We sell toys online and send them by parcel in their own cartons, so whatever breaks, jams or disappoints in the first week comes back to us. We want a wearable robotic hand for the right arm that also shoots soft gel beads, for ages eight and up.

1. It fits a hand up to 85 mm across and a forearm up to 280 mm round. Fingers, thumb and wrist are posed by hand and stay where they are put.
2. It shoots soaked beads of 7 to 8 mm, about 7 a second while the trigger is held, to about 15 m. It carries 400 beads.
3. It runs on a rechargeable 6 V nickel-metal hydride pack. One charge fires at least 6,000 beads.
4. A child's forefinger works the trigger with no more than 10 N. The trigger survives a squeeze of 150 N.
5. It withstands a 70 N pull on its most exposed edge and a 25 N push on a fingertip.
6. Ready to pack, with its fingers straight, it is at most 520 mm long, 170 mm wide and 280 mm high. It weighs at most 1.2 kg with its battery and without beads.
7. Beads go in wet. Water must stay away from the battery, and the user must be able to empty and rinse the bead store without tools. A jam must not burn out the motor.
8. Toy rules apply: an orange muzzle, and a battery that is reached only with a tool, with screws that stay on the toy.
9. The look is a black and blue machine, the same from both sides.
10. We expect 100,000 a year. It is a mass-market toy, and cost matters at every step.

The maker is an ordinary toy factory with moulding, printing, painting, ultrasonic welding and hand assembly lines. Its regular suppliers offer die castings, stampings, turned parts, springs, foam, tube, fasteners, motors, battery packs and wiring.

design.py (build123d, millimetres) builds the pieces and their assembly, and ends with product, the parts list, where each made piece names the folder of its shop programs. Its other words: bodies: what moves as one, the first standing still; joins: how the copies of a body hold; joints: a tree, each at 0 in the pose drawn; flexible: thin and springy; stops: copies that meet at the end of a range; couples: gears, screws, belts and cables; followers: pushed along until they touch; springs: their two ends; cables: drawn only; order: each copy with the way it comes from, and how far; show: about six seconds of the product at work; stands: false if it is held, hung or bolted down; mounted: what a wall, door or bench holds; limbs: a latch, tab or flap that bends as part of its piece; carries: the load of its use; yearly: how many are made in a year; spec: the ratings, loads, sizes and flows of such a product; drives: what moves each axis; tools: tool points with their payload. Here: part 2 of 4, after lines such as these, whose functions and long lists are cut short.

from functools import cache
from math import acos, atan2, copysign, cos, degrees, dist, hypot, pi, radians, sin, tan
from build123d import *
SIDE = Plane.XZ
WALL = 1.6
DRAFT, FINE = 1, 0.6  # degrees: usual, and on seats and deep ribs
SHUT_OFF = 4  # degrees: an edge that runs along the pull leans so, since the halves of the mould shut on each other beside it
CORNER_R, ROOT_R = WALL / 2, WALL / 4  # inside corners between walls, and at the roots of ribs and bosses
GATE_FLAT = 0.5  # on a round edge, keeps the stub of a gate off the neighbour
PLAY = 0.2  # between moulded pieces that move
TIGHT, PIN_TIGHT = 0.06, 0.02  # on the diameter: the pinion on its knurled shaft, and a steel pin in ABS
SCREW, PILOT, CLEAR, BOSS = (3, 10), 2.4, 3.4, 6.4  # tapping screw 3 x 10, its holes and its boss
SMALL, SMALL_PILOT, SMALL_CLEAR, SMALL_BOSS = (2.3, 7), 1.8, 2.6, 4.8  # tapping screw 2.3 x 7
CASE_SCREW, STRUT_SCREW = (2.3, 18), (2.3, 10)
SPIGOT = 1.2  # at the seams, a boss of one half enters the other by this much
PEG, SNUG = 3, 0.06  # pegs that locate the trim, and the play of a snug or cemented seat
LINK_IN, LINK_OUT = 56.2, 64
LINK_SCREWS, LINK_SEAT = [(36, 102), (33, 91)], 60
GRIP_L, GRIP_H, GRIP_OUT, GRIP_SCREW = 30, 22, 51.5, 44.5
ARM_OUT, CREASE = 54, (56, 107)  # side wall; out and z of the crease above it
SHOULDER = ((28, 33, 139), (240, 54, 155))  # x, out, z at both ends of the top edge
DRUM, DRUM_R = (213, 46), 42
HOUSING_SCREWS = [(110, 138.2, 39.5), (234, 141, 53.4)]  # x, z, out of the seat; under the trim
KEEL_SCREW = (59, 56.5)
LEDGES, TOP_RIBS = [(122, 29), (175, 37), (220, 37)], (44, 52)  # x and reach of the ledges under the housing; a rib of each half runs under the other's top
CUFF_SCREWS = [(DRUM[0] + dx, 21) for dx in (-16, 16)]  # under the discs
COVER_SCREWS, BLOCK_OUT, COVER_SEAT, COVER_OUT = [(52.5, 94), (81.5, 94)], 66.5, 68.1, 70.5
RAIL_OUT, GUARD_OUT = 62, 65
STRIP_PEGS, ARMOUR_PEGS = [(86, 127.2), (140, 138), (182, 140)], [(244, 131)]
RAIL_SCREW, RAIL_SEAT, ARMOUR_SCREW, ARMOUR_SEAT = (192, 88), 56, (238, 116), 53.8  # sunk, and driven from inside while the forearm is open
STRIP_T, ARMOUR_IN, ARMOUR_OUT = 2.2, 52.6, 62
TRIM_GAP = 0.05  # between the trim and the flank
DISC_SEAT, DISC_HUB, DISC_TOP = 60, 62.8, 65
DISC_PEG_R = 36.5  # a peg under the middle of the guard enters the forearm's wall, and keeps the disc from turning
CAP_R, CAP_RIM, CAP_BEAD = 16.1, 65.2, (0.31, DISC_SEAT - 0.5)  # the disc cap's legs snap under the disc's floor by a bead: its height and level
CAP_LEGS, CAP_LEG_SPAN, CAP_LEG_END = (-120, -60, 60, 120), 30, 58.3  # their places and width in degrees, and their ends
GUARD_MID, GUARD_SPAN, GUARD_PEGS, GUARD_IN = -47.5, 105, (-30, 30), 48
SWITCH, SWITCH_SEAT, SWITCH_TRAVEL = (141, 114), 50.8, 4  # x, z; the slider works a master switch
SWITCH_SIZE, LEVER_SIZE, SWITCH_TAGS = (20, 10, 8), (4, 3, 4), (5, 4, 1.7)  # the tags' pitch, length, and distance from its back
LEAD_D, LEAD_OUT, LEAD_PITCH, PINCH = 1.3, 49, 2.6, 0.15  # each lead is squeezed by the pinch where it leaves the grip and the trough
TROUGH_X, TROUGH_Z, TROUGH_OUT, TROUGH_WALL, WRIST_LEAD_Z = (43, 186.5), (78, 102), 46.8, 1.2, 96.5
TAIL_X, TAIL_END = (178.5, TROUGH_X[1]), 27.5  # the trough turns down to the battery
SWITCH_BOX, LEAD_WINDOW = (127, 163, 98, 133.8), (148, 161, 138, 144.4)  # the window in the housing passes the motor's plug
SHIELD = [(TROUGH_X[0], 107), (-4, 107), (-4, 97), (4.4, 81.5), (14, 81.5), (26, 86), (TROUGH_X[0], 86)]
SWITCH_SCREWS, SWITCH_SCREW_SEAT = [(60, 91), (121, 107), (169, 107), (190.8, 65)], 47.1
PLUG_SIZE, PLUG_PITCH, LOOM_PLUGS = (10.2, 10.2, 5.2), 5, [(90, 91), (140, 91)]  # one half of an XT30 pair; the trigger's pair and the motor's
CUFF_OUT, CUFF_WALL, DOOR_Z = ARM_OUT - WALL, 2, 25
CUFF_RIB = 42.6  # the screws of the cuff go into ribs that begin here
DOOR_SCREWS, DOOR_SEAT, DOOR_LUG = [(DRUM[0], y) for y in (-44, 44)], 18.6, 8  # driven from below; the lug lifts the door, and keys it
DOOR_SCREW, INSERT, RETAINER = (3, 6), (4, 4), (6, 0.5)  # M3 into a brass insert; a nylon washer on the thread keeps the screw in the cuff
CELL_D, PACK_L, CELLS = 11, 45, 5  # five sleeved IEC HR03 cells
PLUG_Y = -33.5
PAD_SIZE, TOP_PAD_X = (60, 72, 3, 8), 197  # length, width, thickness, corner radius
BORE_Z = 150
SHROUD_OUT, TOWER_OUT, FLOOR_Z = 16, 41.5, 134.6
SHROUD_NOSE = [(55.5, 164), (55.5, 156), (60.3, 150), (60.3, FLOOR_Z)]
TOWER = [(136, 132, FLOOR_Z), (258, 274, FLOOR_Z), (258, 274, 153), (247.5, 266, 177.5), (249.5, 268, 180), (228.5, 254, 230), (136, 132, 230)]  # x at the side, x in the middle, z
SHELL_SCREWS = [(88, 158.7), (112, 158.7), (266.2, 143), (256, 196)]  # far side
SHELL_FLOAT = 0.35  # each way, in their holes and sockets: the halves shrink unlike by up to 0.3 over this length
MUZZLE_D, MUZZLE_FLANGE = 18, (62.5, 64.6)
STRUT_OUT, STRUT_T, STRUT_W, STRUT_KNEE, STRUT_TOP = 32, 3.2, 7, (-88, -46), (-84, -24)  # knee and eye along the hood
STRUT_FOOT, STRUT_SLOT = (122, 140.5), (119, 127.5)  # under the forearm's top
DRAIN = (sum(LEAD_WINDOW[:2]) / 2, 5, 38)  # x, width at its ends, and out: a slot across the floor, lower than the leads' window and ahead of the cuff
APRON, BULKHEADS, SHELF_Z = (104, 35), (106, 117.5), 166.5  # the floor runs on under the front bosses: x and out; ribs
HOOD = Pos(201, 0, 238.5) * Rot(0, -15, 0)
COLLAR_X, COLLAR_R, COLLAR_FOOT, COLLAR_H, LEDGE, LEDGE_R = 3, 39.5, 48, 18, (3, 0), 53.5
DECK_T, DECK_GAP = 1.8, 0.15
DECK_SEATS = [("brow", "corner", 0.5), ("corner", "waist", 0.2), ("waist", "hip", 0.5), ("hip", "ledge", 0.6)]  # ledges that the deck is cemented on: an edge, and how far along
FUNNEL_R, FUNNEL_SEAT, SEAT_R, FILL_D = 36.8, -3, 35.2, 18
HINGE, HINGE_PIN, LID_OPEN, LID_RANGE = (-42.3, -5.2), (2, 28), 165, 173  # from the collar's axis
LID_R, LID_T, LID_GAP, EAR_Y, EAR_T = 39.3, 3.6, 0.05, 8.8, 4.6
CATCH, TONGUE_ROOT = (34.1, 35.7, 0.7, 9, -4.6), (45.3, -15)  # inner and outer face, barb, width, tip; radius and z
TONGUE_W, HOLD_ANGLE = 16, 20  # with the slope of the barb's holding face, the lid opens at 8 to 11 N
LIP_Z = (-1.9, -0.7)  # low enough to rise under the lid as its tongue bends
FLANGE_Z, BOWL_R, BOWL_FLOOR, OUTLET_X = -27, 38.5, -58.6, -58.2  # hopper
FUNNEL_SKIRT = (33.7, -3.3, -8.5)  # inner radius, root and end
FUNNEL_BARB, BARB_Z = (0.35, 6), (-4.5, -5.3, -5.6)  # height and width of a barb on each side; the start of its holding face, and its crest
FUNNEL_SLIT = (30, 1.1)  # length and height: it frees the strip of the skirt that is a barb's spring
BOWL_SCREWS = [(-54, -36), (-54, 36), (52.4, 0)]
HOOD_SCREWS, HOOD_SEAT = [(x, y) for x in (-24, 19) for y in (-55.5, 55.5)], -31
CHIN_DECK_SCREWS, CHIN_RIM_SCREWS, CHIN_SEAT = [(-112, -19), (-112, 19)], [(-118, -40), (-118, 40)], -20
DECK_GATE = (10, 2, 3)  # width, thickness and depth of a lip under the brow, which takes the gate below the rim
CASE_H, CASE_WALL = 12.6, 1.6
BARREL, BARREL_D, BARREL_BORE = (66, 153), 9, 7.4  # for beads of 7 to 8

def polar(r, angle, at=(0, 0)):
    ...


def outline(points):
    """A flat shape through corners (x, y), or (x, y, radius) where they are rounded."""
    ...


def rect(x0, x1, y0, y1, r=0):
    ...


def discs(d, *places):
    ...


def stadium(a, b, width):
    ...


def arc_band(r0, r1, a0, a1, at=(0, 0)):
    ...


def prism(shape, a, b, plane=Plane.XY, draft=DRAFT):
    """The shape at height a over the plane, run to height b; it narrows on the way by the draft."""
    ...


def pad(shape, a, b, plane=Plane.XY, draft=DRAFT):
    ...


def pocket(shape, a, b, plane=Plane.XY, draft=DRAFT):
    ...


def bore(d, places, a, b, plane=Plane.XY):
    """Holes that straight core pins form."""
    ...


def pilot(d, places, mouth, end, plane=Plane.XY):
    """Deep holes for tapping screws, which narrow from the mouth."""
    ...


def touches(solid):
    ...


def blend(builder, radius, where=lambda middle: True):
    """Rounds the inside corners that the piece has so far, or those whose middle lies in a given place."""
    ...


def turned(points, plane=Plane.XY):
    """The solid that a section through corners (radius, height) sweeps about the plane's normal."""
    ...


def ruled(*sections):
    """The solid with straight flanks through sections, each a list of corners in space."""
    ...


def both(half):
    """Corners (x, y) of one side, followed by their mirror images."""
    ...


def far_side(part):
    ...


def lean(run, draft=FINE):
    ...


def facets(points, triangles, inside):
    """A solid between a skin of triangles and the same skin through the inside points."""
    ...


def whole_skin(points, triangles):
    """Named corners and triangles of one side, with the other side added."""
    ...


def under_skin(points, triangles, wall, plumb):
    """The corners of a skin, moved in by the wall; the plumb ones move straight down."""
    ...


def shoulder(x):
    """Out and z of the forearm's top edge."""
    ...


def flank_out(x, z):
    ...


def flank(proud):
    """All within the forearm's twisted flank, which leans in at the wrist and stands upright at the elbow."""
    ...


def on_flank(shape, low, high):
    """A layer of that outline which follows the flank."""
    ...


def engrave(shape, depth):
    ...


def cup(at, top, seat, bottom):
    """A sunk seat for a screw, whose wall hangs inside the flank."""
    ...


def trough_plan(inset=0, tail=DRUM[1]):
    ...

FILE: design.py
def wiring_trough(shell):
    """The walls round the loom, and the seats of the master switch, the connectors and the cover."""
    (x, z), (length, width, _), (x0, x1, _, top), t = SWITCH, SWITCH_SIZE, SWITCH_BOX, TROUGH_WALL
    rib = lambda shape, end: add(prism(shape, end, CREASE[0], SIDE, -FINE) & flank(-0.5))
    walls = trough_plan() + rect(x0, x1, TROUGH_Z[1] - 1, top - 8) - trough_plan(t, 0) - rect(x0 + t, x1 - t, TROUGH_Z[0] + 2, top)
    rib(walls, TROUGH_OUT)
    on_walls = touches(prism(walls, TROUGH_OUT, CREASE[0], SIDE, -FINE))
    blend(shell, ROOT_R, lambda p: on_walls(p) and DRUM[1] < p.Z < top - 8)  # they run out at the walls' ends
    pocket(rect(TROUGH_X[0] - 1, TROUGH_X[0] + 2, WRIST_LEAD_Z - LEAD_D + PINCH, WRIST_LEAD_Z + LEAD_D - PINCH), LEAD_OUT + 0.7, TROUGH_OUT, SIDE, -FINE)
    for px, pz in LOOM_PLUGS:
        dx, dz = PLUG_SIZE[0] + 0.2, PLUG_SIZE[1] / 2 + 0.2
        rib(rect(px - dx - t, px + dx + t, pz - dz - t, pz + dz + t) - rect(px - dx, px + dx, pz - dz, pz + dz) - rect(px - dx - 2, px + dx + 2, pz - 3.6, pz + 3.6), LEAD_OUT)
    rib(rect(x - length / 2 - 1.5, x + length / 2 + 1.5, z - width / 2 - 1.5, z + width / 2 + 1.5), SWITCH_SEAT - 2.5)
    pocket(rect(x - length / 2 - 0.1, x + length / 2 + 0.1, z - width / 2 - 0.1, z + width / 2 + 0.1), SWITCH_SEAT, 45, SIDE, -DRAFT)
    pocket(rect(x - length / 2 + 1.4, x + length / 2 - 1.4, z - width / 2 + 1.4, z + width / 2 - 2.4), SWITCH_SEAT, SWITCH_SEAT + 1.2, SIDE)
    pocket(rect(x - 3.5 - SWITCH_TRAVEL / 2, x + 3.5 + SWITCH_TRAVEL / 2, z - 2.9, z + 2.9), SWITCH_SEAT, 60, SIDE, -FINE)
    rib(discs(SMALL_BOSS, *SWITCH_SCREWS), SWITCH_SCREW_SEAT + 1.3)
    pad(discs(SMALL_BOSS, *[at for at in SWITCH_SCREWS if at[1] < CREASE[1]]), ARM_OUT - 1, CREASE[0], SIDE)  # under the trim
    bore(SMALL_PILOT, SWITCH_SCREWS, SWITCH_SCREW_SEAT, SWITCH_SCREW_SEAT + SMALL[1] + 0.6, SIDE)


def make_forearm_shell(near):
    inner, top = ARM_OUT - WALL, lambda x: shoulder(x)[1]
    with BuildPart() as shell:
        with BuildSketch() as profile:
            add(outline([(28, top(28)), (28, 86), (23, 81), (56, 47), (129, 68.5), (185, 68.5), (237, 78), (244, 86), (244, 93), (253, 103), (253, 145), (245, top(245))]))
            add(discs(2 * DRUM_R, DRUM))
        pad(profile.sketch, ARM_OUT, 0, SIDE, -FINE)
        pad(outline([(28, 98), (28, top(28)), (245, top(245)), (253, 145), (253, 103), (248.5, 98)]), ARM_OUT, CREASE[0] + 1, SIDE, FINE)
        add(flank(0), mode=Mode.INTERSECT)
        # The tunnel for the arm: open at the elbow, at the wrist and underneath; the keel's ends run out in tapered lips
        room = outline([(30, top(30) - WALL), (30, 121), (15, 121), (15, 91.9), (56.7, 49.3), (128.8, 70.4), (128.8, -4), (270, -4), (270, top(270) - WALL)])
        add(prism(room, ARM_OUT + 1, -1, SIDE, -FINE) & flank(-WALL), mode=Mode.SUBTRACT)
        blend(shell, CORNER_R, lambda p: p.X < DRUM[0] - DRUM_R - 5)
        for end, beyond, tip, low, high in ((42, 15, 23.5, 55, 95), (100, 135, 128, 50, 80)):
            pocket(outline([(end - copysign(lean(35, SHUT_OFF), tip - end), 1), (end, -34), (tip, -inner), (beyond, -inner), (beyond, 1)]), low, high, draft=0)
        pad(outline([(28.2, 98), (28.2, 85.8), (24, 81.2), (42, 62.8), (42, 98)]), inner + 0.2, inner - 0.8, SIDE, 25)  # thicker where the wrist link loads it
        pocket(outline([(-38, 120.5), (-20, 127), (1, 127 + lean(21, SHUT_OFF)), (1, 120.5)]), 27, 31, Plane.YZ, 0)  # arched over the wrist
        gusset = outline([(-36, 122), (0.8 - flank_out(29, 122), 122), (1 - CREASE[0], CREASE[1] + 0.5), (-50, CREASE[1] + 0.5)])
        add(prism(gusset, 27, 31, Plane.YZ, 0) & prism(rect(28.1, 30, 100, 125), CREASE[0], 30, SIDE))
        # The opening that the blaster housing stands in
        pocket(rect(STRUT_SLOT[0] - PLAY, STRUT_SLOT[1] + PLAY, 130, 170), STRUT_OUT + STRUT_T + PLAY, -1, SIDE, -SHUT_OFF)
        pocket(rect(SHROUD_NOSE[-1][0] - 0.3, 140, 130, 170), SHROUD_OUT + PLAY, -1, SIDE, -SHUT_OFF)
        pocket(outline([(TOWER[0][1] - 0.3, 1), (TOWER[0][0] - 0.3, -TOWER_OUT - PLAY), (270, -TOWER_OUT - PLAY), (270, 1)]), 140, 170, draft=0)
        tail = SHOULDER[1][0] + 6  # the top ends here, beside the housing; its end leans
        pocket(outline([(tail - lean(inner - TOWER_OUT, SHUT_OFF), -TOWER_OUT), (tail + 0.1, -inner - 0.3), (270, -inner - 0.3), (270, -TOWER_OUT)]), 150, 170, draft=0)
        for x in (32.4, 37.6):
            pad_top = top(x) + lean(ARM_OUT)
            add(ruled(*[[(x - 0.7, -out, z + 0.2), (x, -out, z - 0.5), (x + 0.7, -out, z + 0.2)] for out, z in ((-1, pad_top), (36, pad_top - lean(37)))]), mode=Mode.SUBTRACT)
        corner = lambda x: [(x, -out, z) for out, z in ((shoulder(x)[0] - 1.2, top(x) + 0.6), (shoulder(x)[0] + 2, top(x) + 0.6), (flank_out(x, top(x) - 1) + 0.2, top(x) - 1))]
        add(ruled(corner(27), corner(222)), mode=Mode.SUBTRACT)
        add(ruled(*[[(27.8, 1.3 - flank_out(28, z), z), (27.8, -1 - flank_out(28, z), z), (29.3, -0.4 - flank_out(28, z), z)] for z in (CREASE[1] + 1, top(28) + 1)]), mode=Mode.SUBTRACT)
        engrave(outline([(31.2, 140.5), (56.1, 111.4), (63.9, 111.4), (37.8, 141.5), (36.6, 141.5), (61.6, 112.3), (56.5, 112.3), (32.4, 140.5)]), 0.5)
        engrave(outline([(55.6, 137), (51, 136.6), (71.8, 117.3), (177.4, 125.3), (184.4, 116.6), (189.8, 117.2), (179, 130.8), (73.2, 121.4)]), 0.5)
        engrave(outline([(196.5, 146.2), (211.6, 147.4), (207.5, 119.3), (191, 118.1), (191, 117.2), (208.3, 118.5), (212.6, 148.4), (196.5, 147.1)]), 0.5)
        engrave(outline([(207, 149.6), (207, 150.5), (223, 151.7), (223, 150.8)]), 0.5)
        engrave(outline([(209.6, 121), (209.7, 121.9), (222, 122.4), (222, 121.5)]), 0.5)
        pad(discs(8, *LINK_SCREWS), ARM_OUT - 1, LINK_IN, SIDE)
        pad(discs(BOSS, *LINK_SCREWS), inner + 1, 49.4, SIDE)
        bore(PILOT, LINK_SCREWS, 49, LINK_IN, SIDE)
        pad(discs(BOSS, *COVER_SCREWS), ARM_OUT - 1, BLOCK_OUT - WALL, SIDE)
        pilot(PILOT, COVER_SCREWS, BLOCK_OUT - WALL, ARM_OUT, SIDE)
        pad(discs(BOSS, DRUM), ARM_OUT - 1, DISC_SEAT, SIDE)
        bore(PILOT, [DRUM], inner - 1, DISC_SEAT, SIDE)
        bore(CLEAR, CUFF_SCREWS, inner - 1, ARM_OUT, SIDE)
        for x, z, seat in HOUSING_SCREWS:
            cup((x, z), seat + 8, seat, seat - 2.4)
            bore(CLEAR, [(x, z)], seat - 3, seat, SIDE)
        for x, reach in LEDGES:
            level = FLOOR_Z - 0.04 + lean(CREASE[0] - TOWER_OUT)
            web = lambda out, half, depth: [(x + dx, -out, level - dz) for dx, dz in ((-half, 1), (half, 1), (half, depth), (-half, depth))]
            add((prism(rect(x - 4, x + 4, level - 2.2, level), CREASE[0], reach, SIDE, FINE) + ruled(web(CREASE[0], 0.85, 16), web(reach + 0.6, 0.55, 2.6))) & flank(-0.5))
        x = TOP_RIBS[near]
        under = top(x) - WALL + lean(ARM_OUT)
        add(prism(rect(x - 1, x + 1, under - 3.4, under + 0.9), 38, 0, SIDE, FINE) & flank(-0.5))
        pad(rect(x - 0.55, x + 0.55, under - 2.9, under - 0.14), 0, -4, SIDE)
        pad(discs(10.4, KEEL_SCREW), inner + 1, 10 if near else 0, SIDE, FINE)
        pocket(discs(7.4, KEEL_SCREW), ARM_OUT, 12 if near else WALL + SPIGOT, SIDE, FINE)
        bore(PEG, [*STRIP_PEGS, *ARMOUR_PEGS, polar(DISC_PEG_R, GUARD_MID, DRUM)], 42, 60, SIDE)
        add(prism(discs(8.2, ARMOUR_SCREW), 58, ARMOUR_SEAT - WALL - 2, SIDE) & flank(-0.5))
        pocket(discs(SMALL_BOSS + PLAY, ARMOUR_SCREW), ARMOUR_SEAT, 60, SIDE, -DRAFT)
        pad(discs(8, RAIL_SCREW), ARM_OUT - 1, RAIL_SEAT, SIDE)
        for at, seat in ((RAIL_SCREW, RAIL_SEAT), (ARMOUR_SCREW, ARMOUR_SEAT)):
            pocket(discs(5, at), seat - WALL, 48, SIDE, -DRAFT)
            bore(SMALL_CLEAR, [at], 50, seat + 1, SIDE)
        if near:
            pad(discs(BOSS, KEEL_SCREW), 11, -SPIGOT, SIDE)
            pilot(PILOT, [KEEL_SCREW], -SPIGOT, 13, SIDE)
            wiring_trough(shell)
        else:
            pocket(discs(BOSS - 2 * lean(11, DRAFT) + 0.14, KEEL_SCREW), 0, SPIGOT + 0.05, SIDE)
            bore(CLEAR, [KEEL_SCREW], 0, 4, SIDE)
    return shell.part


def make_thumb_side_forearm_shell():
    return make_forearm_shell(True)


def make_far_forearm_shell():
    return far_side(make_forearm_shell(False))


def pegs(places, root=0):
    """Pegs that locate a piece on the forearm's flank."""
    for at in places:
        face = flank_out(*at)
        pad(discs(PEG - PLAY, at), face + 1, face - 2, SIDE)
        if root:
            pad(discs(4.4, at), root, face + 0.3, SIDE)


def trim_boss(at, root, seat):
    pad(discs(SMALL_BOSS, at), seat, root, SIDE, -DRAFT)
    bore(SMALL_PILOT, [at], seat, seat + SMALL[1] - WALL + 0.6, SIDE)


def make_thumb_side_strip():
    with BuildPart() as strip:
        shape = outline([(49.8, 141.5), (61.4, 142.4), (78.3, 129.2), (102, 131.4), (101, 140.4), (99.4, 142), (105.3, 146.8), (172.8, 151), (176, 147), (191, 148, 1.5), (191, 133.6, 1.5), (71, 123.3, 3)])
        add(on_flank(shape, TRIM_GAP, STRIP_T))
        for x in (112, 124):
            add(on_flank(outline([(x, 137), (x + 3.2, 137.2), (x + 5.2, 147), (x + 2, 146.8)]), 1, STRIP_T + 0.5))
        pegs(STRIP_PEGS)
    return strip.part


def make_far_strip():
    return far_side(make_thumb_side_strip())


def make_thumb_side_armour():
    foot = [(217.5, 90.5), (244.5, 89), (256, 102), (256, 144.6), (244.4, 156.2), (221.6, 155.4)]
    face = [(231.5, 104.5), (243, 103.5), (253.5, 104.5), (253.5, 142.6), (242, 151), (231.5, 151.5)]
    inside = [(220.4, 92.8), (243.6, 91.2), (254.2, 102.7), (254.2, 143.9), (243.6, 154.3), (224, 153.6)]
    roof = [(232.4, 105.6), (242.6, 104.6), (251.8, 105.6), (251.8, 141.8), (241.4, 149.4), (232.4, 150)]
    at = lambda points, out, shrink=0: [(x + shrink * (238 - x), -out, z + shrink * (123 - z)) for x, z in points]
    with BuildPart() as armour:
        add(ruled(at(foot, ARMOUR_IN), at(foot, 56.6, 0.004), at(face, ARMOUR_OUT)))
        add(ruled(at(inside, ARMOUR_IN - 0.1), at(inside, 55.2, 0.004), at(roof, ARMOUR_OUT - 2.4)), mode=Mode.SUBTRACT)
        add(flank(TRIM_GAP) & prism(rect(200, 253.3, 80, 165), 0, 70, SIDE, 0), mode=Mode.SUBTRACT)
        pocket(rect(235, 250, 105.6, 142.4), ARMOUR_OUT, ARMOUR_OUT - 1.1, SIDE, 35)
        pegs(ARMOUR_PEGS, ARMOUR_OUT - 1.6)
        trim_boss(ARMOUR_SCREW, ARMOUR_OUT - 1.6, ARMOUR_SEAT)
    return armour.part


def make_far_armour():
    """A hole lets the driver through to the housing's rear screw."""
    with BuildPart() as armour:
        add(make_thumb_side_armour())
        bore(6.4, [HOUSING_SCREWS[1][:2]], ARMOUR_IN, ARMOUR_OUT, SIDE)
    return far_side(armour.part)


def guard_ring(out, flare, inset):
    """The outline of the curved guard over the disc, at a distance out."""
    spot = lambda x, z: (x, -out, z)
    a, b, c, d = spot(155.5 - flare + inset, 48.5 + inset), spot(187, 98 - inset), spot(202 - inset, 97.5 - inset), spot(210.5 - 1.5 * inset, 80 + inset)
    e = spot(179.5 - inset, 47 + inset)
    return Wire([Edge.make_three_point_arc(a, spot(162.5 - flare * 0.7 + inset, 78 - inset / 2), b), Edge.make_line(b, c), Edge.make_line(c, d), Edge.make_three_point_arc(d, spot(189 - inset * 0.7, 70 + inset * 0.7), e), Edge.make_line(e, a)])


DISC_SECTION = [(DRUM_R, ARM_OUT), (DRUM_R - 0.05, 56), (31.5, 61), (30, 60.4), (28.5, 62), (24, DISC_TOP - 0.3, 5), (20, DISC_TOP)]


def make_thumb_side_rail():
    back = ARM_OUT + TRIM_GAP
    vee = [(14, 84), (51, 46), (58, 42.5), (129, 64), (160, 64.5), (178, 90.5), (131, 90.5), (107, 85.5), (58, 65), (31, 84)]
    vee_room = [(24, 81), (53, 49.5), (58.4, 46.6), (128.4, 67.6), (162, 68), (178, 87), (131.4, 87), (108, 82), (57.4, 61), (30, 81)]
    with BuildPart() as rail:
        pad(outline(vee), back, RAIL_OUT, SIDE, 10)
        add(Solid.make_loft([guard_ring(back, 9, -0.6), guard_ring(GUARD_OUT, 0, 0.4)], ruled=True))
        pad(outline([(46, 73), (58, 62), (100, 80), (88, 87), (46, 87)]), back, RAIL_OUT - 1.5, SIDE, 3)
        pad(outline([(46, 85), (46, 101.5), (87, 101.5), (91, 98), (91, 85)]), back, BLOCK_OUT, SIDE)
        pad(outline([(25.5, 90), (25.5, 99), (28, 101), (47.5, 101), (47.5, 85.6), (30, 85.6)]), LINK_OUT + 0.3, BLOCK_OUT, SIDE, 0)
        pocket(rect(44, 46.25, 84.2, 102), LINK_OUT + 0.3, back, SIDE, -FINE)
        # Hollow from behind
        pocket(outline(vee_room), back, RAIL_OUT - WALL, SIDE, 10)
        add(Solid.make_loft([guard_ring(back - 0.1, 8.5, 1.8), guard_ring(GUARD_OUT - WALL, 1.4, 2.3)], ruled=True), mode=Mode.SUBTRACT)
        pocket(outline([(48, 73.8), (57.8, 64.4), (96.6, 79.8), (88, 84.6), (48, 84.6)]), back, RAIL_OUT - 3.5, SIDE)
        pocket(outline([(48, 87), (48, 99.5), (86, 99.5), (89, 97), (89, 87)]), back, BLOCK_OUT - WALL, SIDE)
        blend(rail, CORNER_R, lambda p: any(abs(p.Y + out) < 0.01 for out in (RAIL_OUT - WALL, GUARD_OUT - WALL, RAIL_OUT - 3.5, BLOCK_OUT - WALL)))
        add(flank(TRIM_GAP), mode=Mode.SUBTRACT)
        add(turned([(0, 50), (DRUM_R + 0.5, 50), (DRUM_R + 0.2, 56.3), (31, 61.7), (0, 61.7)], SIDE.shift_origin((DRUM[0], 0, DRUM[1]))), mode=Mode.SUBTRACT)
        for line in ([(24, 82), (56.6, 54), (130.4, 86), (163, 86.6)], [(60, 47.4), (131, 75.6), (155.6, 76)]):
            pocket(outline([(x, z - 0.5) for x, z in line] + [(x, z + 0.5) for x, z in line[::-1]]), RAIL_OUT, RAIL_OUT - 0.5, SIDE, 0)
        for x, z in ((160, 83), (157, 79), (154.5, 72.6), (153, 68.8)):
            pocket(outline([(x - 20, z), (x, z - 1.2), (x, z + 1.2)]), RAIL_OUT, RAIL_OUT - 0.6, SIDE, 0)
        bore(CLEAR, COVER_SCREWS, RAIL_OUT, BLOCK_OUT, SIDE)
        trim_boss(RAIL_SCREW, GUARD_OUT - 1.2, RAIL_SEAT)
    return rail.part


def make_far_rail():
    """A hole lets the driver through to the keel's screw."""
    with BuildPart() as rail:
        add(make_thumb_side_rail())
        bore(6.4, [KEEL_SCREW], ARM_OUT, RAIL_OUT, SIDE)
    return far_side(rail.part)


def make_thumb_side_cover_plate():
    shape = [(26, 99), (30, 101), (89, 101), (93.5, 98.5), (93.5, 86), (91, 84), (82, 84.5), (70, 79), (65, 75.5), (60, 74.5), (56.5, 70), (49, 71), (34, 81.5), (32, 85), (26, 88)]
    with BuildPart() as plate:
        pad(outline(shape), BLOCK_OUT, COVER_OUT, SIDE, 3)
        pocket(outline([(29, 90), (29, 98), (47, 98), (47, 88.5), (58, 88.5), (58, 98), (76, 98), (76, 86), (60, 82), (55, 73.5), (50, 74), (36, 84), (34, 88)]), BLOCK_OUT, COVER_OUT - WALL, SIDE)
        pocket(outline([(59.5, 84), (63.5, 84), (66.5, 74), (62.5, 73)]), COVER_OUT, COVER_OUT - 0.8, SIDE, 30)
        pocket(discs(6.4, *COVER_SCREWS), COVER_OUT, COVER_SEAT, SIDE)
        bore(CLEAR, COVER_SCREWS, BLOCK_OUT, COVER_OUT, SIDE)
    return plate.part


def make_far_cover_plate():
    return far_side(make_thumb_side_cover_plate())


def make_slider():
    (x, z), (lever_x, lever_z, lever_h) = (SWITCH[0] - SWITCH_TRAVEL / 2, SWITCH[1]), LEVER_SIZE
    with BuildPart() as slider:
        pad(outline([(118, 108, 1.5), (166, 107.6, 1.5), (166, 119), (161, 122.6), (119.4, 119.6, 1.5)]), 51, 57.8, SIDE, FINE)
        pad(outline([(137.5, 108.1), (164.4, 108), (165.4, 109), (165.4, 118.8), (160.8, 122.2), (139, 120.7)]), 57.8, 59.2, SIDE, 40)
        pocket(outline([(120, 109.8), (164.2, 109.6), (164.2, 118.2), (160.4, 120.8), (121, 118)]), 48, 56.4, SIDE)
        add(flank(0.45), mode=Mode.SUBTRACT)
        pad(rect(x - 3.25, x + 3.25, z - 2.75, z + 2.75), 56.5, SWITCH_SEAT + 0.3, SIDE, FINE)
        # Crush ribs in the socket bite on the lever
        dx, dz = lever_x / 2, lever_z / 2
        ribs = [(x + way * (dx + 0.46), z + k * dz / 2) for way in (-1, 1) for k in (-1, 1)] + [(x + k * dx / 2, z + way * (dz + 0.46)) for way in (-1, 1) for k in (-1, 1)]
        pocket(rect(x - dx - 0.15, x + dx + 0.15, z - dz - 0.15, z + dz + 0.15) - discs(1, *ribs), SWITCH_SEAT, SWITCH_SEAT + lever_h, SIDE, 0)
    return slider.part


def make_switch_cover():
    (x0, x1, z0, z1), t, face, roof = SWITCH_BOX, TROUGH_WALL, TROUGH_OUT - WALL, SWITCH_SEAT - SWITCH_SIZE[2]
    _, (front, z), (back, _), low = SWITCH_SCREWS
    ears = rect(front - 4.5, back + 4.5, TROUGH_Z[0] + 5, z + 4.5, 4) + stadium(low, (TAIL_X[1] - 2, low[1]), 9)
    plan = trough_plan(tail=TAIL_END) + outline(SHIELD) + rect(x0, x1, z0, z1 + 1) + ears
    with BuildPart() as cover:
        pad(plan, TROUGH_OUT, face, SIDE, 0)
        pad(rect(x0, x1, z0, z1 + 1), face, roof - WALL, SIDE)
        pocket(rect(x0 + 1.4, x1 - 1.4, z0 + 1.4, z1 + 2), TROUGH_OUT, roof, SIDE)
        pocket(outline([(-TROUGH_OUT - 1, z1 - 0.6), (-roof, z1), (WALL - roof, z1), (WALL - roof, z1 + 2), (-TROUGH_OUT - 1, z1 + 2)]), x0 - 1, x1 + 1, Plane.YZ, 0)  # it ends under the housing
        add(prism(rect(x0 - 1, x1 + 1, CREASE[1] + 10, z1 + 1), 40, 50, SIDE, 0) - flank(-WALL - 0.2), mode=Mode.SUBTRACT)
        # Lips shut the sides of the shield and of the tail, where the shell has no walls.
        for edge in (SHIELD[:2], SHIELD[3:]):
            lip = [(min(x, TROUGH_X[0] - 0.3), z) for x, z in edge]
            inward = -1 if edge == SHIELD[:2] else 1
            pad(outline([(x, z + inward * 0.1) for x, z in lip] + [(x, z + inward * (t + 0.2)) for x, z in lip[::-1]]), TROUGH_OUT, GRIP_OUT - 0.3, SIDE)
        for x in (TAIL_X[0] + 0.1, TAIL_X[1] - t - 0.1):
            pad(rect(x, x + t, TAIL_END + 0.1, DRUM[1] - 0.3), TROUGH_OUT, CUFF_OUT - WALL - 0.5, SIDE)
        pad(discs(7.6, *SWITCH_SCREWS), TROUGH_OUT, SWITCH_SCREW_SEAT + 1.3, SIDE)
        pocket(discs(4.9, *SWITCH_SCREWS), face, SWITCH_SCREW_SEAT, SIDE)
        bore(SMALL_CLEAR, SWITCH_SCREWS, face, LEAD_OUT, SIDE)
    return cover.part


# Disc, cap and rim guard are drawn about the drum's axis, with z as the distance out and x toward the middle of the guard.
def guard_pegs():
    return [polar(36.5, a) for a in GUARD_PEGS]


def snap_bead():
    height, z = CAP_BEAD
    return [(CAP_R, DISC_TOP), (CAP_R, z + 0.5), (CAP_R + height, z + 0.1), (CAP_R + height, z - 0.1), (CAP_R, z - 0.8)]


def at_cap_legs(r0, r1, span):
    return Sketch() + [arc_band(r0, r1, a - span / 2, a + span / 2) for a in CAP_LEGS]


def make_rear_disc():
    recess, peg = [(CAP_R + lean(z - DISC_SEAT, DRAFT), z) for z in (DISC_TOP, DISC_SEAT + WALL)], (DISC_PEG_R, 0)
    with BuildPart() as disc:
        add(turned([*DISC_SECTION, *recess, (4.5, DISC_SEAT + WALL), (4.2, DISC_HUB), (CLEAR / 2, DISC_HUB), (CLEAR / 2, DISC_SEAT), (3.3, DISC_SEAT), (3.4, 58), (4.8, 58), (4.9, DISC_SEAT),
                    (17.9, DISC_SEAT), (18, 63), (23.5, 62.6), (27, 60.3), (29.5, 58.4), (31.3, 58.8), (39.9, 54.7), (40, ARM_OUT)]))
        pocket(rect(DRUM_R - GATE_FLAT, DRUM_R + 1, -10, 10), ARM_OUT, DISC_SEAT, draft=-DRAFT)  # under the guard
        bore(PEG, guard_pegs(), ARM_OUT, DISC_TOP)
        pocket(at_cap_legs(CAP_R - 1.8, CAP_R, CAP_LEG_SPAN + 4), DISC_SEAT, DISC_SEAT + WALL, draft=-DRAFT)  # windows for the cap's legs
        pad(discs(4.4, peg), ARM_OUT + 0.3, 57.5, draft=-DRAFT)
        pad(discs(PEG - PLAY, peg), ARM_OUT + 0.3, CUFF_OUT + PLAY)
        chamfer(disc.faces().sort_by(Axis.Z)[0].edges(), 0.3)
    return disc.part


def make_far_disc():
    """Two holes let the driver through to the cuff's screws."""
    places = [(hypot(x - DRUM[0], z - DRUM[1]), GUARD_MID - degrees(atan2(z - DRUM[1], x - DRUM[0]))) for x, z in CUFF_SCREWS]
    with BuildPart() as disc:
        add(make_rear_disc())
        bore(6.2, [polar(*place) for place in places], ARM_OUT, DISC_TOP)
    return disc.part

def make_disc_cap():
    with BuildPart() as cap:
        add(turned([(0, 68.6), (17.4, 68.6), (19.5, 66.6), (19.55, CAP_RIM), *snap_bead(), (CAP_R - 0.2, CAP_LEG_END), (CAP_R - 1, CAP_LEG_END), (CAP_R - 1.2, 66.2), (0, 66.2)]))
        pocket(discs(2 * CAP_R + 4) - at_cap_legs(CAP_R - 2, CAP_R + 1, CAP_LEG_SPAN), DISC_TOP, CAP_LEG_END, draft=-DRAFT)
        pocket(stadium((-9, 0), (9, 0), 7.5), 68.6, 67.6, draft=35)
    return cap.part


def make_rim_guard():
    half = GUARD_SPAN / 2
    with BuildPart() as guard:
        add(turned([(32.5, 60.6), (32.6, 62.8), (43.5, 58.6), (45.85, 55.5), (46, GUARD_IN), (42.6, GUARD_IN), (42.3, 55.85)]))
        add(prism(outline([(0, 0), polar(80, -half), (80, 0), polar(80, half)]), GUARD_IN - 1, DISC_TOP, draft=2), mode=Mode.INTERSECT)
        pad(discs(PEG - SNUG, *guard_pegs()), 59.6, 55.8, draft=0)
    return guard.part


def make_cuff_band():
    (x, z), axis, r = DRUM, SIDE.shift_origin((DRUM[0], 0, DRUM[1])), DRUM_R
    pack, floor = CELLS * CELL_D / 2 - 1, z - r + 1
    with BuildPart() as band:
        pad(discs(2 * r), -CUFF_OUT, CUFF_OUT, axis, 0)
        add(prism(rect(x - r - 1, x + r + 1, -CUFF_OUT, CUFF_OUT), z - 1, 0, draft=FINE), mode=Mode.INTERSECT)
        bowl = prism(discs(2 * (r - CUFF_WALL)), -60, 60, axis, 0)
        add(bowl & prism(rect(x - r, x + r, WALL - CUFF_OUT, CUFF_OUT - WALL), z + 1, 0, draft=FINE), mode=Mode.SUBTRACT)
        blend(band, CORNER_R)
        pocket(outline([(-22, DOOR_Z + 1), (22, DOOR_Z + 1), (46, z + 1), (-46, z + 1)]), x - 50, x + 50, Plane.YZ, 0)
        panel = outline(both([(x + dx, y) for dx, y in ((-38, 18), (-33, 18), (-32, 23), (-29, 29), (29, 29), (32, 23), (33, 18), (38, 18))]))
        add(prism(panel, 0, DOOR_Z + 2, draft=FINE) - prism(discs(2 * r - 1.2), -60, 60, axis, 0), mode=Mode.SUBTRACT)
        pocket(rect(x + 30, x + r, -DOOR_LUG - 0.4, DOOR_LUG + 0.4), DOOR_Z + 2, DOOR_Z - 0.1)
        # Battery bay
        core = prism(discs(2 * r - 2.6), -60, 60, axis, 0)
        rib = lambda shape, top: add(prism(shape, top, floor - 2, draft=-FINE) & core)
        for way in (-1, 1):
            rib(rect(x - 40, x + 40, way * (pack + 0.5), way * (pack + 1.9)), DOOR_Z)
            rib(rect(x - 40, x + 40, way * 10.05, way * 11.35), DOOR_Z)
            for bx, _ in CUFF_SCREWS:
                rib(rect(bx - 3.1, bx + 3.1, way * CUFF_RIB, way * (CUFF_OUT - 1)), DOOR_Z - 0.5)
        length, width, thickness = PLUG_SIZE  # the connector stands on edge in two low forks, where fingers get at it
        for dx in (-1, 1):
            rib(rect(x + dx * 4, x + dx * 5.3, PLUG_Y - thickness / 2 - 1.6, -pack - 1), DOOR_Z - width + 3)
            rib(rect(x + dx * (length + 0.3), x + dx * (length + 1.6), PLUG_Y - thickness / 2, -pack - 1), DOOR_Z - width + 1)
        rib(discs(9.4, *DOOR_SCREWS), DOOR_SEAT)
        blend(band, ROOT_R, lambda p: abs(hypot(p.X - x, p.Z - z) - r + CUFF_WALL) < 0.01 and p.Z < DOOR_Z - 0.5)
        pocket(rect(x - PACK_L / 2 - 0.2, x + PACK_L / 2 + 0.2, -13, 13), DOOR_Z - CELL_D - 0.2, DOOR_Z + 1, draft=-FINE)  # the pack lies in the middle ribs
        for way in (-1, 1):
            for bx, bz in CUFF_SCREWS:
                pad(discs(BOSS - 0.4, (bx, bz)), -way * (CUFF_OUT - 1), -way * CUFF_OUT, SIDE, 0)
                pilot(PILOT, [(bx, bz)], -way * CUFF_OUT, -way * (CUFF_RIB + 0.6), SIDE)
                pocket(discs(3.4, (bx, bz - 6)), -way * CUFF_OUT, -way * (CUFF_RIB + 1.4), SIDE)
        pocket(rect(x - length, x + length, PLUG_Y - thickness / 2 - 0.1, PLUG_Y + thickness / 2 + 0.1), DOOR_Z - width - 0.2, DOOR_Z, draft=-DRAFT)
        add(prism(rect(x + 22, x + 31, -pack - 3, 1 - pack), DOOR_Z, DOOR_Z - 9) & bowl, mode=Mode.SUBTRACT)  # for the pack's leads
        pocket(discs(6.4, *DOOR_SCREWS), DOOR_SEAT - WALL, 0, draft=-DRAFT)
        bore(CLEAR, DOOR_SCREWS, DOOR_SEAT - WALL, DOOR_SEAT)
    return band.part


def make_battery_door():
    front, back, side, foot = DRUM[0] - 33.5, DRUM[0] + 33.5, 49.2, DOOR_SEAT + RETAINER[1]
    notch = [(front, -38), (196, -38), (196, -side)]  # clears the tail of the wiring
    with BuildPart() as door:
        pad(outline([*notch, (back, -side, 2), (back, -DOOR_LUG), (back + 7, -DOOR_LUG, 3), (back + 7, DOOR_LUG, 3), (back, DOOR_LUG), (back, side, 2), (front, side, 2)]), DOOR_Z, DOOR_Z + WALL)
        pad(discs(INSERT[0] + 3.6, *DOOR_SCREWS), foot, DOOR_Z, draft=-DRAFT)
        pocket(discs(INSERT[0] + 0.02, *DOOR_SCREWS), foot, DOOR_Z, draft=FINE)
    return door.part


def make_arm_pad():
    length, width, thickness, r = PAD_SIZE
    with BuildPart() as foam:
        with BuildSketch():
            RectangleRounded(length, width, r)
        extrude(amount=thickness)
    return foam.part


# ---------------------------------------------------------------- Blaster housing
ALONG_HOOD = Plane(HOOD.position, x_dir=Plane(HOOD).x_dir, z_dir=(0, -1, 0))


def on_hood(x, z):
    """x and z in the product of a point of the hood's middle plane."""
    point = ALONG_HOOD.from_local_coords((x, z, 0))
    return point.X, point.Z


@cache
def tower(wall):
    inward = lambda x, z: (x + wall if x < 200 else x - 1.1 * wall, z + wall)
    side = [(x, wall - TOWER_OUT, z) for x, z in (inward(x, z) if z == FLOOR_Z else (inward(x, z)[0], z) for x, _, z in TOWER)]
    middle = [(inward(x, z)[0], 0, z + (wall - lean(TOWER_OUT)) * (z == FLOOR_Z)) for _, x, z in TOWER]
    return ruled(side, middle)


def make_housing(near):
    inner, (nose, top), case_low, case_top = TOWER_OUT - WALL, SHROUD_NOSE[0], BORE_Z - CASE_H, BORE_Z + CASE_H
    with BuildPart() as housing:
        add(tower(0))
        pad(outline([*SHROUD_NOSE, (140, FLOOR_Z + 0.1), (140, top)]), SHROUD_OUT, 0, SIDE, -FINE)
        add(tower(WALL), mode=Mode.SUBTRACT)
        pocket(outline([(nose + 2, top - 2), (nose + 2, 156.7), (nose + 6.8, 150.7), (nose + 6.8, FLOOR_Z + 2.1), (140, FLOOR_Z + 2.1), (140, top - 2)]), SHROUD_OUT - WALL, 0, SIDE, -FINE)
        blend(housing, CORNER_R, lambda p: p.X < TOWER[0][1] - 1)
        blend(housing, CORNER_R, lambda p: p.X > TOWER[0][1] + 2)
        pocket(rect(-90, 90, FLANGE_Z - WALL - 0.1, 40), -1, 50, ALONG_HOOD, -FINE)
        # Ribs, the seats of the muzzle tip and the gearbox, and all fastenings
        pad(rect(MUZZLE_FLANGE[1] + PLAY, MUZZLE_FLANGE[1] + PLAY + WALL, FLOOR_Z + 1, top - 1), SHROUD_OUT - 1, 0, SIDE, FINE)
        for x in BULKHEADS:
            pad(rect(x - 0.65, x + 0.65, FLOOR_Z + 1, top - 1), SHROUD_OUT - 1, BARREL_D / 2 + 1, SIDE, FINE)
        blend(housing, ROOT_R, lambda p: p.X < TOWER[0][1] - 1)
        cradles = [(186, 21.7, 14), (213, 12.8, 6), (164.4, 9.3, 9.3)] if near else [(165, 38.2, 30), (225, 38.2, 30)]
        for x, _, reach in cradles:
            pad(rect(x - 1.1, x + 1.1, FLOOR_Z + 0.5, SHELF_Z - 0.3), inner + 0.5, reach, SIDE, FINE)
        pad(rect(140, 246, SHELF_Z - 0.7, SHELF_Z + 0.7), inner + 0.5, inner - 8, SIDE, FINE)
        for x, y in HOOD_SCREWS[1::2]:
            grown = lean(y - inner - 0.5)
            pad(rect(x - 4.5, x + 4.5, HOOD_SEAT - WALL - grown, HOOD_SEAT + grown), inner + 0.5, y + 2.6, ALONG_HOOD, FINE)
            for way in (-1, 1):
                rib = lambda out, a, b, depth: [tuple((HOOD * Pos(x + way * dx, -out, HOOD_SEAT - dz)).position) for dx, dz in ((a, 1), (b, 1), (b, depth), (a, depth))]
                add(ruled(rib(inner + 0.5, 2.8, 4.4, 16), rib(y + 2, 3.05, 4.15, 2.4)))
                foot = (SHELF_Z - on_hood(x + way * 3.6, 0)[1]) / Plane(HOOD).z_dir.Z
                pad(rect(x + way * 2.9, x + way * 4.3, foot, HOOD_SEAT + 1), inner + 0.5, inner - 4.3, ALONG_HOOD, FINE)
        blend(housing, ROOT_R, lambda p: p.X > TOWER[0][0] + 2 and -p.Y < inner + 0.1)
        for x, flank_at, reach in cradles:
            if reach < flank_at:
                pocket(rect(x - 2, x + 2, case_low - 0.05, case_top + 0.05), flank_at, 0, SIDE, -FINE)
        bore(MUZZLE_D + 0.2, [(0, BORE_Z)], nose - 1, 68, Plane.YZ)
        pocket(outline([(200, 160), (201.2, 160), (238, 190), (236.8, 190)]), TOWER_OUT, TOWER_OUT - 0.4, SIDE, 0)
        # A tongue fills the slot of the strut, level with the forearm's top.
        ends = lambda out: [x + way * lean(STRUT_OUT + STRUT_T - out, SHUT_OFF) for way, x in zip((-1, 1), STRUT_SLOT)]
        tongue = lambda out, half: [(x, -out, shoulder(x)[1] - 0.45 + way * half) for way in (1, -1) for x in ends(out)[::way]]
        add(ruled(tongue(SHROUD_OUT - 1, 0.75), tongue(STRUT_OUT - 0.1, 0.57)))
        # The front bosses and those of the struts stand on an apron of the floor, with webs, and bulkheads back them.
        low = FLOOR_Z - lean(TOWER_OUT)
        pad(rect(APRON[0], TOWER[0][0] + 1, low, low + 2.3), 0, APRON[1], SIDE, FINE)
        for x, high, out in ((HOUSING_SCREWS[0][0], 143.2, APRON[1] - 0.2), (STRUT_FOOT[0], 145.8, STRUT_OUT - 0.3)):
            pad(rect(x - 0.85, x + 0.85, low + 1, high), SHROUD_OUT - 1, out, SIDE, FINE)
        for x, z, seat in HOUSING_SCREWS:
            root = (SHROUD_OUT if x < TOWER[0][1] else TOWER_OUT) - 1
            pad(discs(BOSS - 0.6, (x, z)), seat - 2.4, root, SIDE, -FINE)
            pilot(PILOT, [(x, z)], seat - 2.4, seat - SCREW[1] - 1, SIDE)
            if seat - root > 20:
                pocket(discs(3.4, (x, z)), root - 1, seat - SCREW[1] - 2.4, SIDE)
        pad(discs(BOSS - 0.4, STRUT_FOOT), STRUT_OUT, SHROUD_OUT - 1, SIDE, -FINE)
        pilot(PILOT, [STRUT_FOOT], STRUT_OUT, STRUT_OUT - 8.4, SIDE)
        pocket(discs(3.4, STRUT_FOOT), SHROUD_OUT - 2, STRUT_OUT - 9.8, SIDE)
        for x, y in HOOD_SCREWS[1::2]:
            pocket(stadium((x, -y), (x, -y - 5), SMALL_CLEAR), HOOD_SEAT + 1, HOOD_SEAT - 3, Plane(HOOD), 0)
        # The first spigot locates the halves, the one at the rear clocks them in a slot, and the other two stand clear.
        snug, loose = SMALL_BOSS - 0.26, SMALL_BOSS - 0.26 + 2 * SHELL_FLOAT
        first, second, rear, upper = SHELL_SCREWS
        toward = degrees(atan2(rear[1] - first[1], rear[0] - first[0]))
        sockets = [discs(snug, first), discs(loose, second), stadium(polar(-SHELL_FLOAT, toward, rear), polar(SHELL_FLOAT, toward, rear), snug), discs(loose, upper)]
        for at, socket in zip(SHELL_SCREWS, sockets):
            room = tower(0.7) if at[0] > TOWER[0][1] else prism(rect(60, 130, 140, top - 0.5), 0, SHROUD_OUT - 0.5, SIDE, 0)
            add(prism(discs(SMALL_BOSS - 0.4 if near else 7.6, at), 0, 40, SIDE, -FINE) & room)
            if near:
                pad(discs(SMALL_BOSS - 0.4, at), 0, -SPIGOT, SIDE)
                pilot(SMALL_PILOT, [at], -SPIGOT, 6, SIDE)
            else:
                pocket(socket, 0, SPIGOT + 0.05, SIDE)
                pocket(discs(5.1, at), WALL + SPIGOT, 45, SIDE, -FINE)
                bore(SMALL[0] + 2 * SHELL_FLOAT, [at], 0, WALL + SPIGOT, SIDE)
        x, width, out = DRAIN
        pocket(rect(x - width / 2, x + width / 2, FLOOR_Z - 1, FLOOR_Z + WALL + 1), out, -1, SIDE, -SHUT_OFF)
        if near:
            pocket(rect(*LEAD_WINDOW), inner - 1, TOWER_OUT, SIDE, -DRAFT)
    return housing.part


def make_thumb_side_housing():
    return make_housing(True)


def make_far_housing():
    return far_side(make_housing(False))


def make_muzzle_tip():
    axis, back, (ahead, behind) = Plane.YZ.shift_origin((0, 0, BORE_Z)), BARREL[0] + 6, MUZZLE_FLANGE
    with BuildPart() as tip:
        pad(discs(MUZZLE_D), ahead, 50, axis, FINE)
        pad(rect(-13.6, 13.6, -10.5, 10.5, 2), ahead, behind, axis, 0)
        pad(discs(MUZZLE_D), behind, back, axis, FINE)
        pocket(outline([*[(x - 0.4, z) for x, z in SHROUD_NOSE], (45, FLOOR_Z), (45, SHROUD_NOSE[0][1])]), -12, 12, SIDE, 0)
        pocket(discs(8.2), BARREL[0], 50, axis, -DRAFT)
        pocket(discs(BARREL_D - 0.1), BARREL[0], back, axis, -FINE)
        pocket(discs(15) - discs(11.8), back, ahead - 0.1, axis)  # cored from behind
    return tip.part


def make_strut():
    """It is screwed at both ends, and so holds the hood's nose down as well as up."""
    knee, top = on_hood(*STRUT_KNEE), on_hood(*STRUT_TOP)
    with BuildPart() as strut:
        pad(stadium(STRUT_FOOT, knee, STRUT_W) + stadium(knee, top, STRUT_W), 0, STRUT_T, SIDE)
        along = lambda s: tuple(a + s * (b - a) for a, b in zip(STRUT_FOOT, knee))
        for face, floor in ((0, 0.5), (STRUT_T, STRUT_T - 0.5)):
            pocket(stadium(along(0.25), along(0.9), 3), face, floor, SIDE, 30)
        bore(CLEAR, [STRUT_FOOT], 0, STRUT_T, SIDE)
        bore(SMALL_CLEAR, [top], 0, STRUT_T, SIDE)
    return strut.part


# ---------------------------------------------------------------- Hood
# Corners of the facets on one side: along the hood, across, and up from the collar's top.
DECK_EDGE = {"brow": (-154, 0, 2.3), "corner": (-154, 20, 2.3), "waist": (-58, 49, -23.8), "hip": (-33.6, 51, -24.8), "ledge": (-8, 52.4, -COLLAR_H)}
RIM_POINTS = {
    **DECK_EDGE, "nose": (-212.6, 0, 8.3), "lip": (-213.4, 0, -2.5), "peak": (-168, 5, 17.9),
    "jaw": (-150, 36, -9.1), "jaw_low": (-156, 35.5, -19.5), "step": (-144, 40, -8.9), "step_low": (-149.4, 40.5, -24.5),
    "wing": (-63, 67, -38.3), "wing_mid": (-72, 68.5, -53.9), "wing_tip": (-74.4, 70, -65.8), "wing_low": (-82.3, 66, -60.7), "notch": (-90.6, 62, -49.5),
    "side": (-44.5, 63.5, -27.5), "side_low": (-38, 66.2, -39.3), "tail": (30.3, 61, -28.3), "tail_low": (20.4, 63, -36.8),
    "fin": (42.7, 62, -40.4), "fin_tip": (33.8, 64.2, -49.8), "back": (36.3, 52, -20), "back_low": (43, 50, -29),
    "heel": (52.5, 28, -19.5), "heel_low": (55.5, 28, -28), "stern": (61.85, 13, -19.5), "stern_low": (62, 13, -28),
    "inner": (25, 44, -18.4), "inner_2": (44, 24, -18.6), "inner_3": (50, 12, -18.8)}
RIM_FACETS = [
    "nose peak peak'", "nose jaw peak", "peak jaw corner", "peak corner brow", "peak brow peak'", "corner jaw step", "corner step waist", "step wing waist",
    "waist wing side", "waist side hip", "hip side ledge", "ledge side tail", "ledge tail back", "ledge back inner", "back heel inner", "inner heel inner_2",
    "heel stern inner_2", "inner_2 stern inner_3", "nose lip jaw_low", "nose jaw_low jaw", "jaw jaw_low step_low", "jaw step_low step", "step step_low notch",
    "step notch wing", "wing notch wing_mid", "notch wing_low wing_mid", "wing_low wing_tip wing_mid", "wing_mid wing_tip side_low", "wing wing_mid side_low",
    "wing side_low side", "side side_low tail_low", "side tail_low tail", "tail tail_low fin_tip", "tail fin_tip fin", "tail fin back", "back fin back_low",
    "back back_low heel_low", "back heel_low heel", "heel heel_low stern_low", "heel stern_low stern"]
RIM_STERN = ["inner_3 stern stern'", "inner_3 stern' inner_3'", "stern stern_low stern_low'", "stern stern_low' stern'"]
DECK_POINTS = {
    **{n: (x + DECK_GAP * (x < -150), max(y - DECK_GAP, 0), z) for n, (x, y, z) in DECK_EDGE.items()}, "point": (-135, 0, -1.2), "bank": (-95, 12, -8.6), "horn": (-41.3, 31, -COLLAR_H),
    "trough": (-126, 0, -7), "bed": (-93, 7, -14), "bed_mid": (-93, 0, -14), "sill": (-49, 19, -21), "sill_mid": (-49, 0, -21),
    "foot": (-24, 43, -COLLAR_H), "front": (-40, 0, -COLLAR_H), "middle": (-8, 0, -COLLAR_H)}
DECK_FACETS = [
    "brow corner point", "point corner bank", "bank corner waist", "bank waist horn", "horn waist foot", "waist hip foot", "hip ledge foot", "point bank trough",
    "trough bank bed", "trough bed bed_mid", "bed bank sill", "bank horn sill", "bed_mid bed sill", "bed_mid sill sill_mid", "sill horn front", "sill front sill_mid",
    "front horn middle", "horn foot middle", "foot ledge middle"]


def lowered(points, by):
    return {n: p - Vector(0, 0, by) for n, p in points.items()}


def skin_z(points, triangles, at):
    return min(p.Z for t in triangles for p, _ in Face(Wire.make_polygon([points[n] for n in t])).find_intersection_points(Axis((at[0], at[1], 0), (0, 0, 1))))


def boss_under(points, triangles, at, seat, d=SMALL_BOSS):
    """A screw boss that hangs from a skin of facets."""
    roof = skin_z(points, triangles, at)
    add(prism(discs(d, at), seat, roof + 4, draft=-FINE) & facets(lowered(points, 0.9), triangles, lowered(points, 90)))
    bore(SMALL_PILOT, [at], seat, roof - 1.4)


def deck_seat(rim, a, b, s):
    """A ledge that hangs from the rim's edge between two corners, and reaches under the deck."""
    a, b = rim[0][a], rim[0][b]
    at, along = a + (b - a) * s, (b - a).normalized()
    inward = along.cross(Vector(0, 0, 1)).normalized()
    rise = lambda skin, reach: skin_z(*skin, tuple(at + inward * reach)) - at.Z
    low, behind = -DECK_T - SNUG, rise(rim, -2) - 0.9
    ahead = rise(whole_skin(DECK_POINTS, DECK_FACETS), 2.6) + low
    section = [(-2, behind), (0.04, -0.9), (0.06, low), (2.6, ahead), (2.56, ahead - WALL), (0, low - WALL), (-1.9, min(low - 1, behind - 1.4))]
    return ruled(*[[at + inward * n + Vector(0, 0, z) + along * way * (4 + lean(z, 2)) for n, z in section] for way in (-1, 1)])


def make_hood_rim():
    points, triangles = whole_skin(RIM_POINTS, RIM_FACETS)
    triangles += [t.split() for t in RIM_STERN]
    with BuildPart() as rim:
        add(facets(points, triangles, under_skin(points, triangles, WALL, [*DECK_EDGE, "inner", "inner_2", "inner_3"])))
        pocket(discs(2 * (LEDGE_R + DECK_GAP), LEDGE) & rect(DECK_EDGE["ledge"][0], 70, -70, 70), -15, -23, draft=0)
        for edge in DECK_SEATS:
            ledge = deck_seat((points, triangles), *edge)
            add([ledge, ledge.mirror(SIDE)])
        for a in (-50, 42):
            pad(arc_band(LEDGE_R - 2.6, LEDGE_R + 2.4, a, a + 8, LEDGE), -COLLAR_H - DECK_T - SNUG, -COLLAR_H - DECK_T - WALL)
        for at in HOOD_SCREWS:
            boss_under(points, triangles, at, HOOD_SEAT)
        for at in CHIN_RIM_SCREWS:
            boss_under(points, triangles, at, CHIN_SEAT)
    return rim.part


def egg(r, nose_r, rear=0):
    """The hopper's outline: a circle under the collar, drawn out to a smaller one over the outlet."""
    a = degrees(acos((nose_r - r) / (rear - OUTLET_X)))
    with BuildSketch() as shape:
        with BuildLine():
            CenterArc((rear, 0), r, -a, 2 * a)
            CenterArc((OUTLET_X, 0), nose_r, a, 360 - 2 * a)
            for way in (-a, a):
                Line(polar(r, way, (rear, 0)), polar(nose_r, way, (OUTLET_X, 0)))
        make_face()
    return shape.sketch


def make_hood_deck():
    points, triangles = whole_skin(DECK_POINTS, DECK_FACETS)
    below = facets(lowered(points, 0.9), triangles, lowered(points, 60))
    collar, hinge = Plane.XY.shift_origin((COLLAR_X, 0, 0)), SIDE.shift_origin((COLLAR_X + HINGE[0], 0, HINGE[1]))
    (_, catch_x, _, catch_w, _), under = CATCH, -COLLAR_H - DECK_T
    with BuildPart() as deck:
        add(facets(points, triangles, lowered(points, DECK_T)))
        pad(discs(2 * LEDGE_R, LEDGE) & rect(DECK_EDGE["ledge"][0], 70, -70, 70), under, -COLLAR_H, draft=0)
        add(turned([(0, 0), (COLLAR_R - 0.6, 0), (COLLAR_R + 0.3, -0.7), (COLLAR_FOOT - 0.2, 0.4 - COLLAR_H), (COLLAR_FOOT, under), (COLLAR_FOOT - 0.2, FLANGE_Z), (0, FLANGE_Z)], collar))
        # The stepped cone that lies in the trough
        cone = Plane((-111, 0, -11.6), x_dir=(0, 1, 0), z_dir=(57, 0, -8.6))
        add(turned([(0, 0), (1.6, 0), (2.2, 7), (2.8, 7.4), (3.4, 17), (3, 18), (3.8, 19), (4, 22.4), (3.6, 23), (4.1, 23.6), (5.6, 48), (5.2, 49), (6.4, 50), (6.8, 70), (0, 70)], cone) - below)
        roof = prism(outline([(-96, -12.4), (-46, -18.2), (-46, -30), (-96, -30)]), -6, 6, SIDE, 0)
        for (x0, y0), (x1, y1) in (((-94, 1.2), (-74.4, 2.6)), ((-70.6, 2.8), (-47, 4.2))):  # cored from below
            add(prism(outline(both([(x0, y0), (x1, y1)])), -24, -10) & roof, mode=Mode.SUBTRACT)
        # Hinge block
        block = lambda z, front, half: [(COLLAR_X + x, y, z) for x, y in both([(front, half - 1.5), (front + 2, half), (-34, half + 0.6)])]
        add(ruled(block(-20.5, -47.2, 15), block(-3.4, -45.1, 14.2), block(-1.8, -43.4, 13)))
        add(turned([(0, 1), (FUNNEL_R + 0.1, 1), (FUNNEL_R + 0.05, FUNNEL_SEAT), (SEAT_R, FUNNEL_SEAT), (SEAT_R, -4.6), (39.8, -4.8, CORNER_R), (46.2, -18.5), (46.4, FLANGE_Z - 1), (0, FLANGE_Z - 1)], collar), mode=Mode.SUBTRACT)
        for y in (-EAR_Y, EAR_Y):
            for end, floor in ((-36.4, -12.6), (-34, FUNNEL_SEAT)):
                pocket(rect(-50, end, y - EAR_T / 2 - 0.2 - lean(floor + 12.6), y + EAR_T / 2 + 0.2 + lean(floor + 12.6)), floor, 1, collar, -FINE)
        bore(HINGE_PIN[0] - PIN_TIGHT, [(0, 0)], -16, 16, hinge)
        # The springy tongue whose lip holds the lid's catch
        pocket(rect(33, FUNNEL_R + 0.6, -TONGUE_W / 2 - 1, TONGUE_W / 2 + 1), -6, LIP_Z[1], collar, FINE)
        pad(rect(catch_x + 0.1, FUNNEL_R + 1.6, -catch_w / 2 - 0.6, catch_w / 2 + 0.6), *LIP_Z, collar, 12)
        pocket(rect(33, 42, -TONGUE_W / 2 - 1, TONGUE_W / 2 + 1), LIP_Z[1], 1, collar, 0)
        for way in (-1, 1):
            pocket(rect(33, COLLAR_FOOT, way * TONGUE_W / 2, way * (TONGUE_W / 2 + 1.5)), TONGUE_ROOT[1], 1, collar, -FINE)
        # Underside
        plan = (egg(BOWL_R + 3, 15) - egg(BOWL_R + 1.5, 13.5)) - discs(2 * COLLAR_FOOT - 1.6, (COLLAR_X, 0))
        wall = prism(plan, FLANGE_Z, -10, draft=-FINE) & below
        add(wall)
        blend(deck, ROOT_R, lambda p: touches(wall)(p) or abs(hypot(p.X - COLLAR_X, p.Y) - COLLAR_FOOT) + abs(p.Z - under) < 0.01)
        for at in BOWL_SCREWS[:2]:
            boss_under(points, triangles, at, FLANGE_Z)
        pad(stadium(BOWL_SCREWS[2], (COLLAR_X + COLLAR_FOOT + 0.9, 0), SMALL_BOSS - 0.4), FLANGE_Z, -19, draft=-DRAFT)
        bore(SMALL_PILOT, BOWL_SCREWS[2:], FLANGE_Z, -19.6)
        for at in CHIN_DECK_SCREWS:
            boss_under(points, triangles, at, CHIN_SEAT)
        (x, _, z), (width, thickness, depth) = DECK_POINTS["brow"], DECK_GATE
        pad(rect(x, x + thickness, -width / 2, width / 2), z - DECK_T + 0.5, z - DECK_T - depth, draft=0)
        for way in (-1, 1):  # lugs for the struts
            x, z = STRUT_TOP
            add(prism(rect(x - 2.2, x + 2.2, way * (STRUT_OUT - 9), way * (STRUT_OUT - 0.07)), z - 3.6, -8, draft=-FINE) & below)
            bore(SMALL_PILOT, [STRUT_TOP], -way * (STRUT_OUT + 1), -way * (STRUT_OUT + STRUT_T - STRUT_SCREW[1] - 0.8), SIDE)
    return deck.part


def make_funnel():
    """A finger in its hole pulls it out, so that the hopper can be emptied and rinsed."""
    r, hole, skirt, (inside, root, end) = FUNNEL_R, FILL_D / 2, SEAT_R - 0.1, FUNNEL_SKIRT
    (height, width), (start, *crest), (length, gap) = FUNNEL_BARB, BARB_Z, FUNNEL_SLIT
    wall = [(inside, root), (inside + 0.1, end), (skirt - 0.2, end), (skirt, start), (skirt, FUNNEL_SEAT)]
    barb = [(skirt, start), *[(SEAT_R + height, z) for z in crest], (skirt - 0.2, end)]
    slit = [(inside, root), (inside, root - gap), (r, root - gap), (r, root)]
    at_sides = lambda section, span: turned(section) & prism(rect(-span / 2, span / 2, -r - 1, r + 1), 0, end - 1, draft=0)
    with BuildPart() as funnel:
        add(turned([(r, FUNNEL_SEAT), (r, -1.2), (r - 1.6, -1.2), (hole, -9), (hole, -11.8), (hole + 1.6, -11.8), (hole + 1.7, -10.3), *wall]))
        add(at_sides(barb, width))
        add(at_sides(slit, length), mode=Mode.SUBTRACT)
        pocket(rect(CATCH[0] - 1.5, r + 1, -CATCH[3] / 2 - 1, CATCH[3] / 2 + 1), 0, end, draft=0)  # for the lid's catch, whose lip keys it
        pocket(rect(-r - 1, GATE_FLAT - r, -10, 10), FUNNEL_SEAT, 0, draft=-DRAFT)  # beside the hinge
    return funnel.part
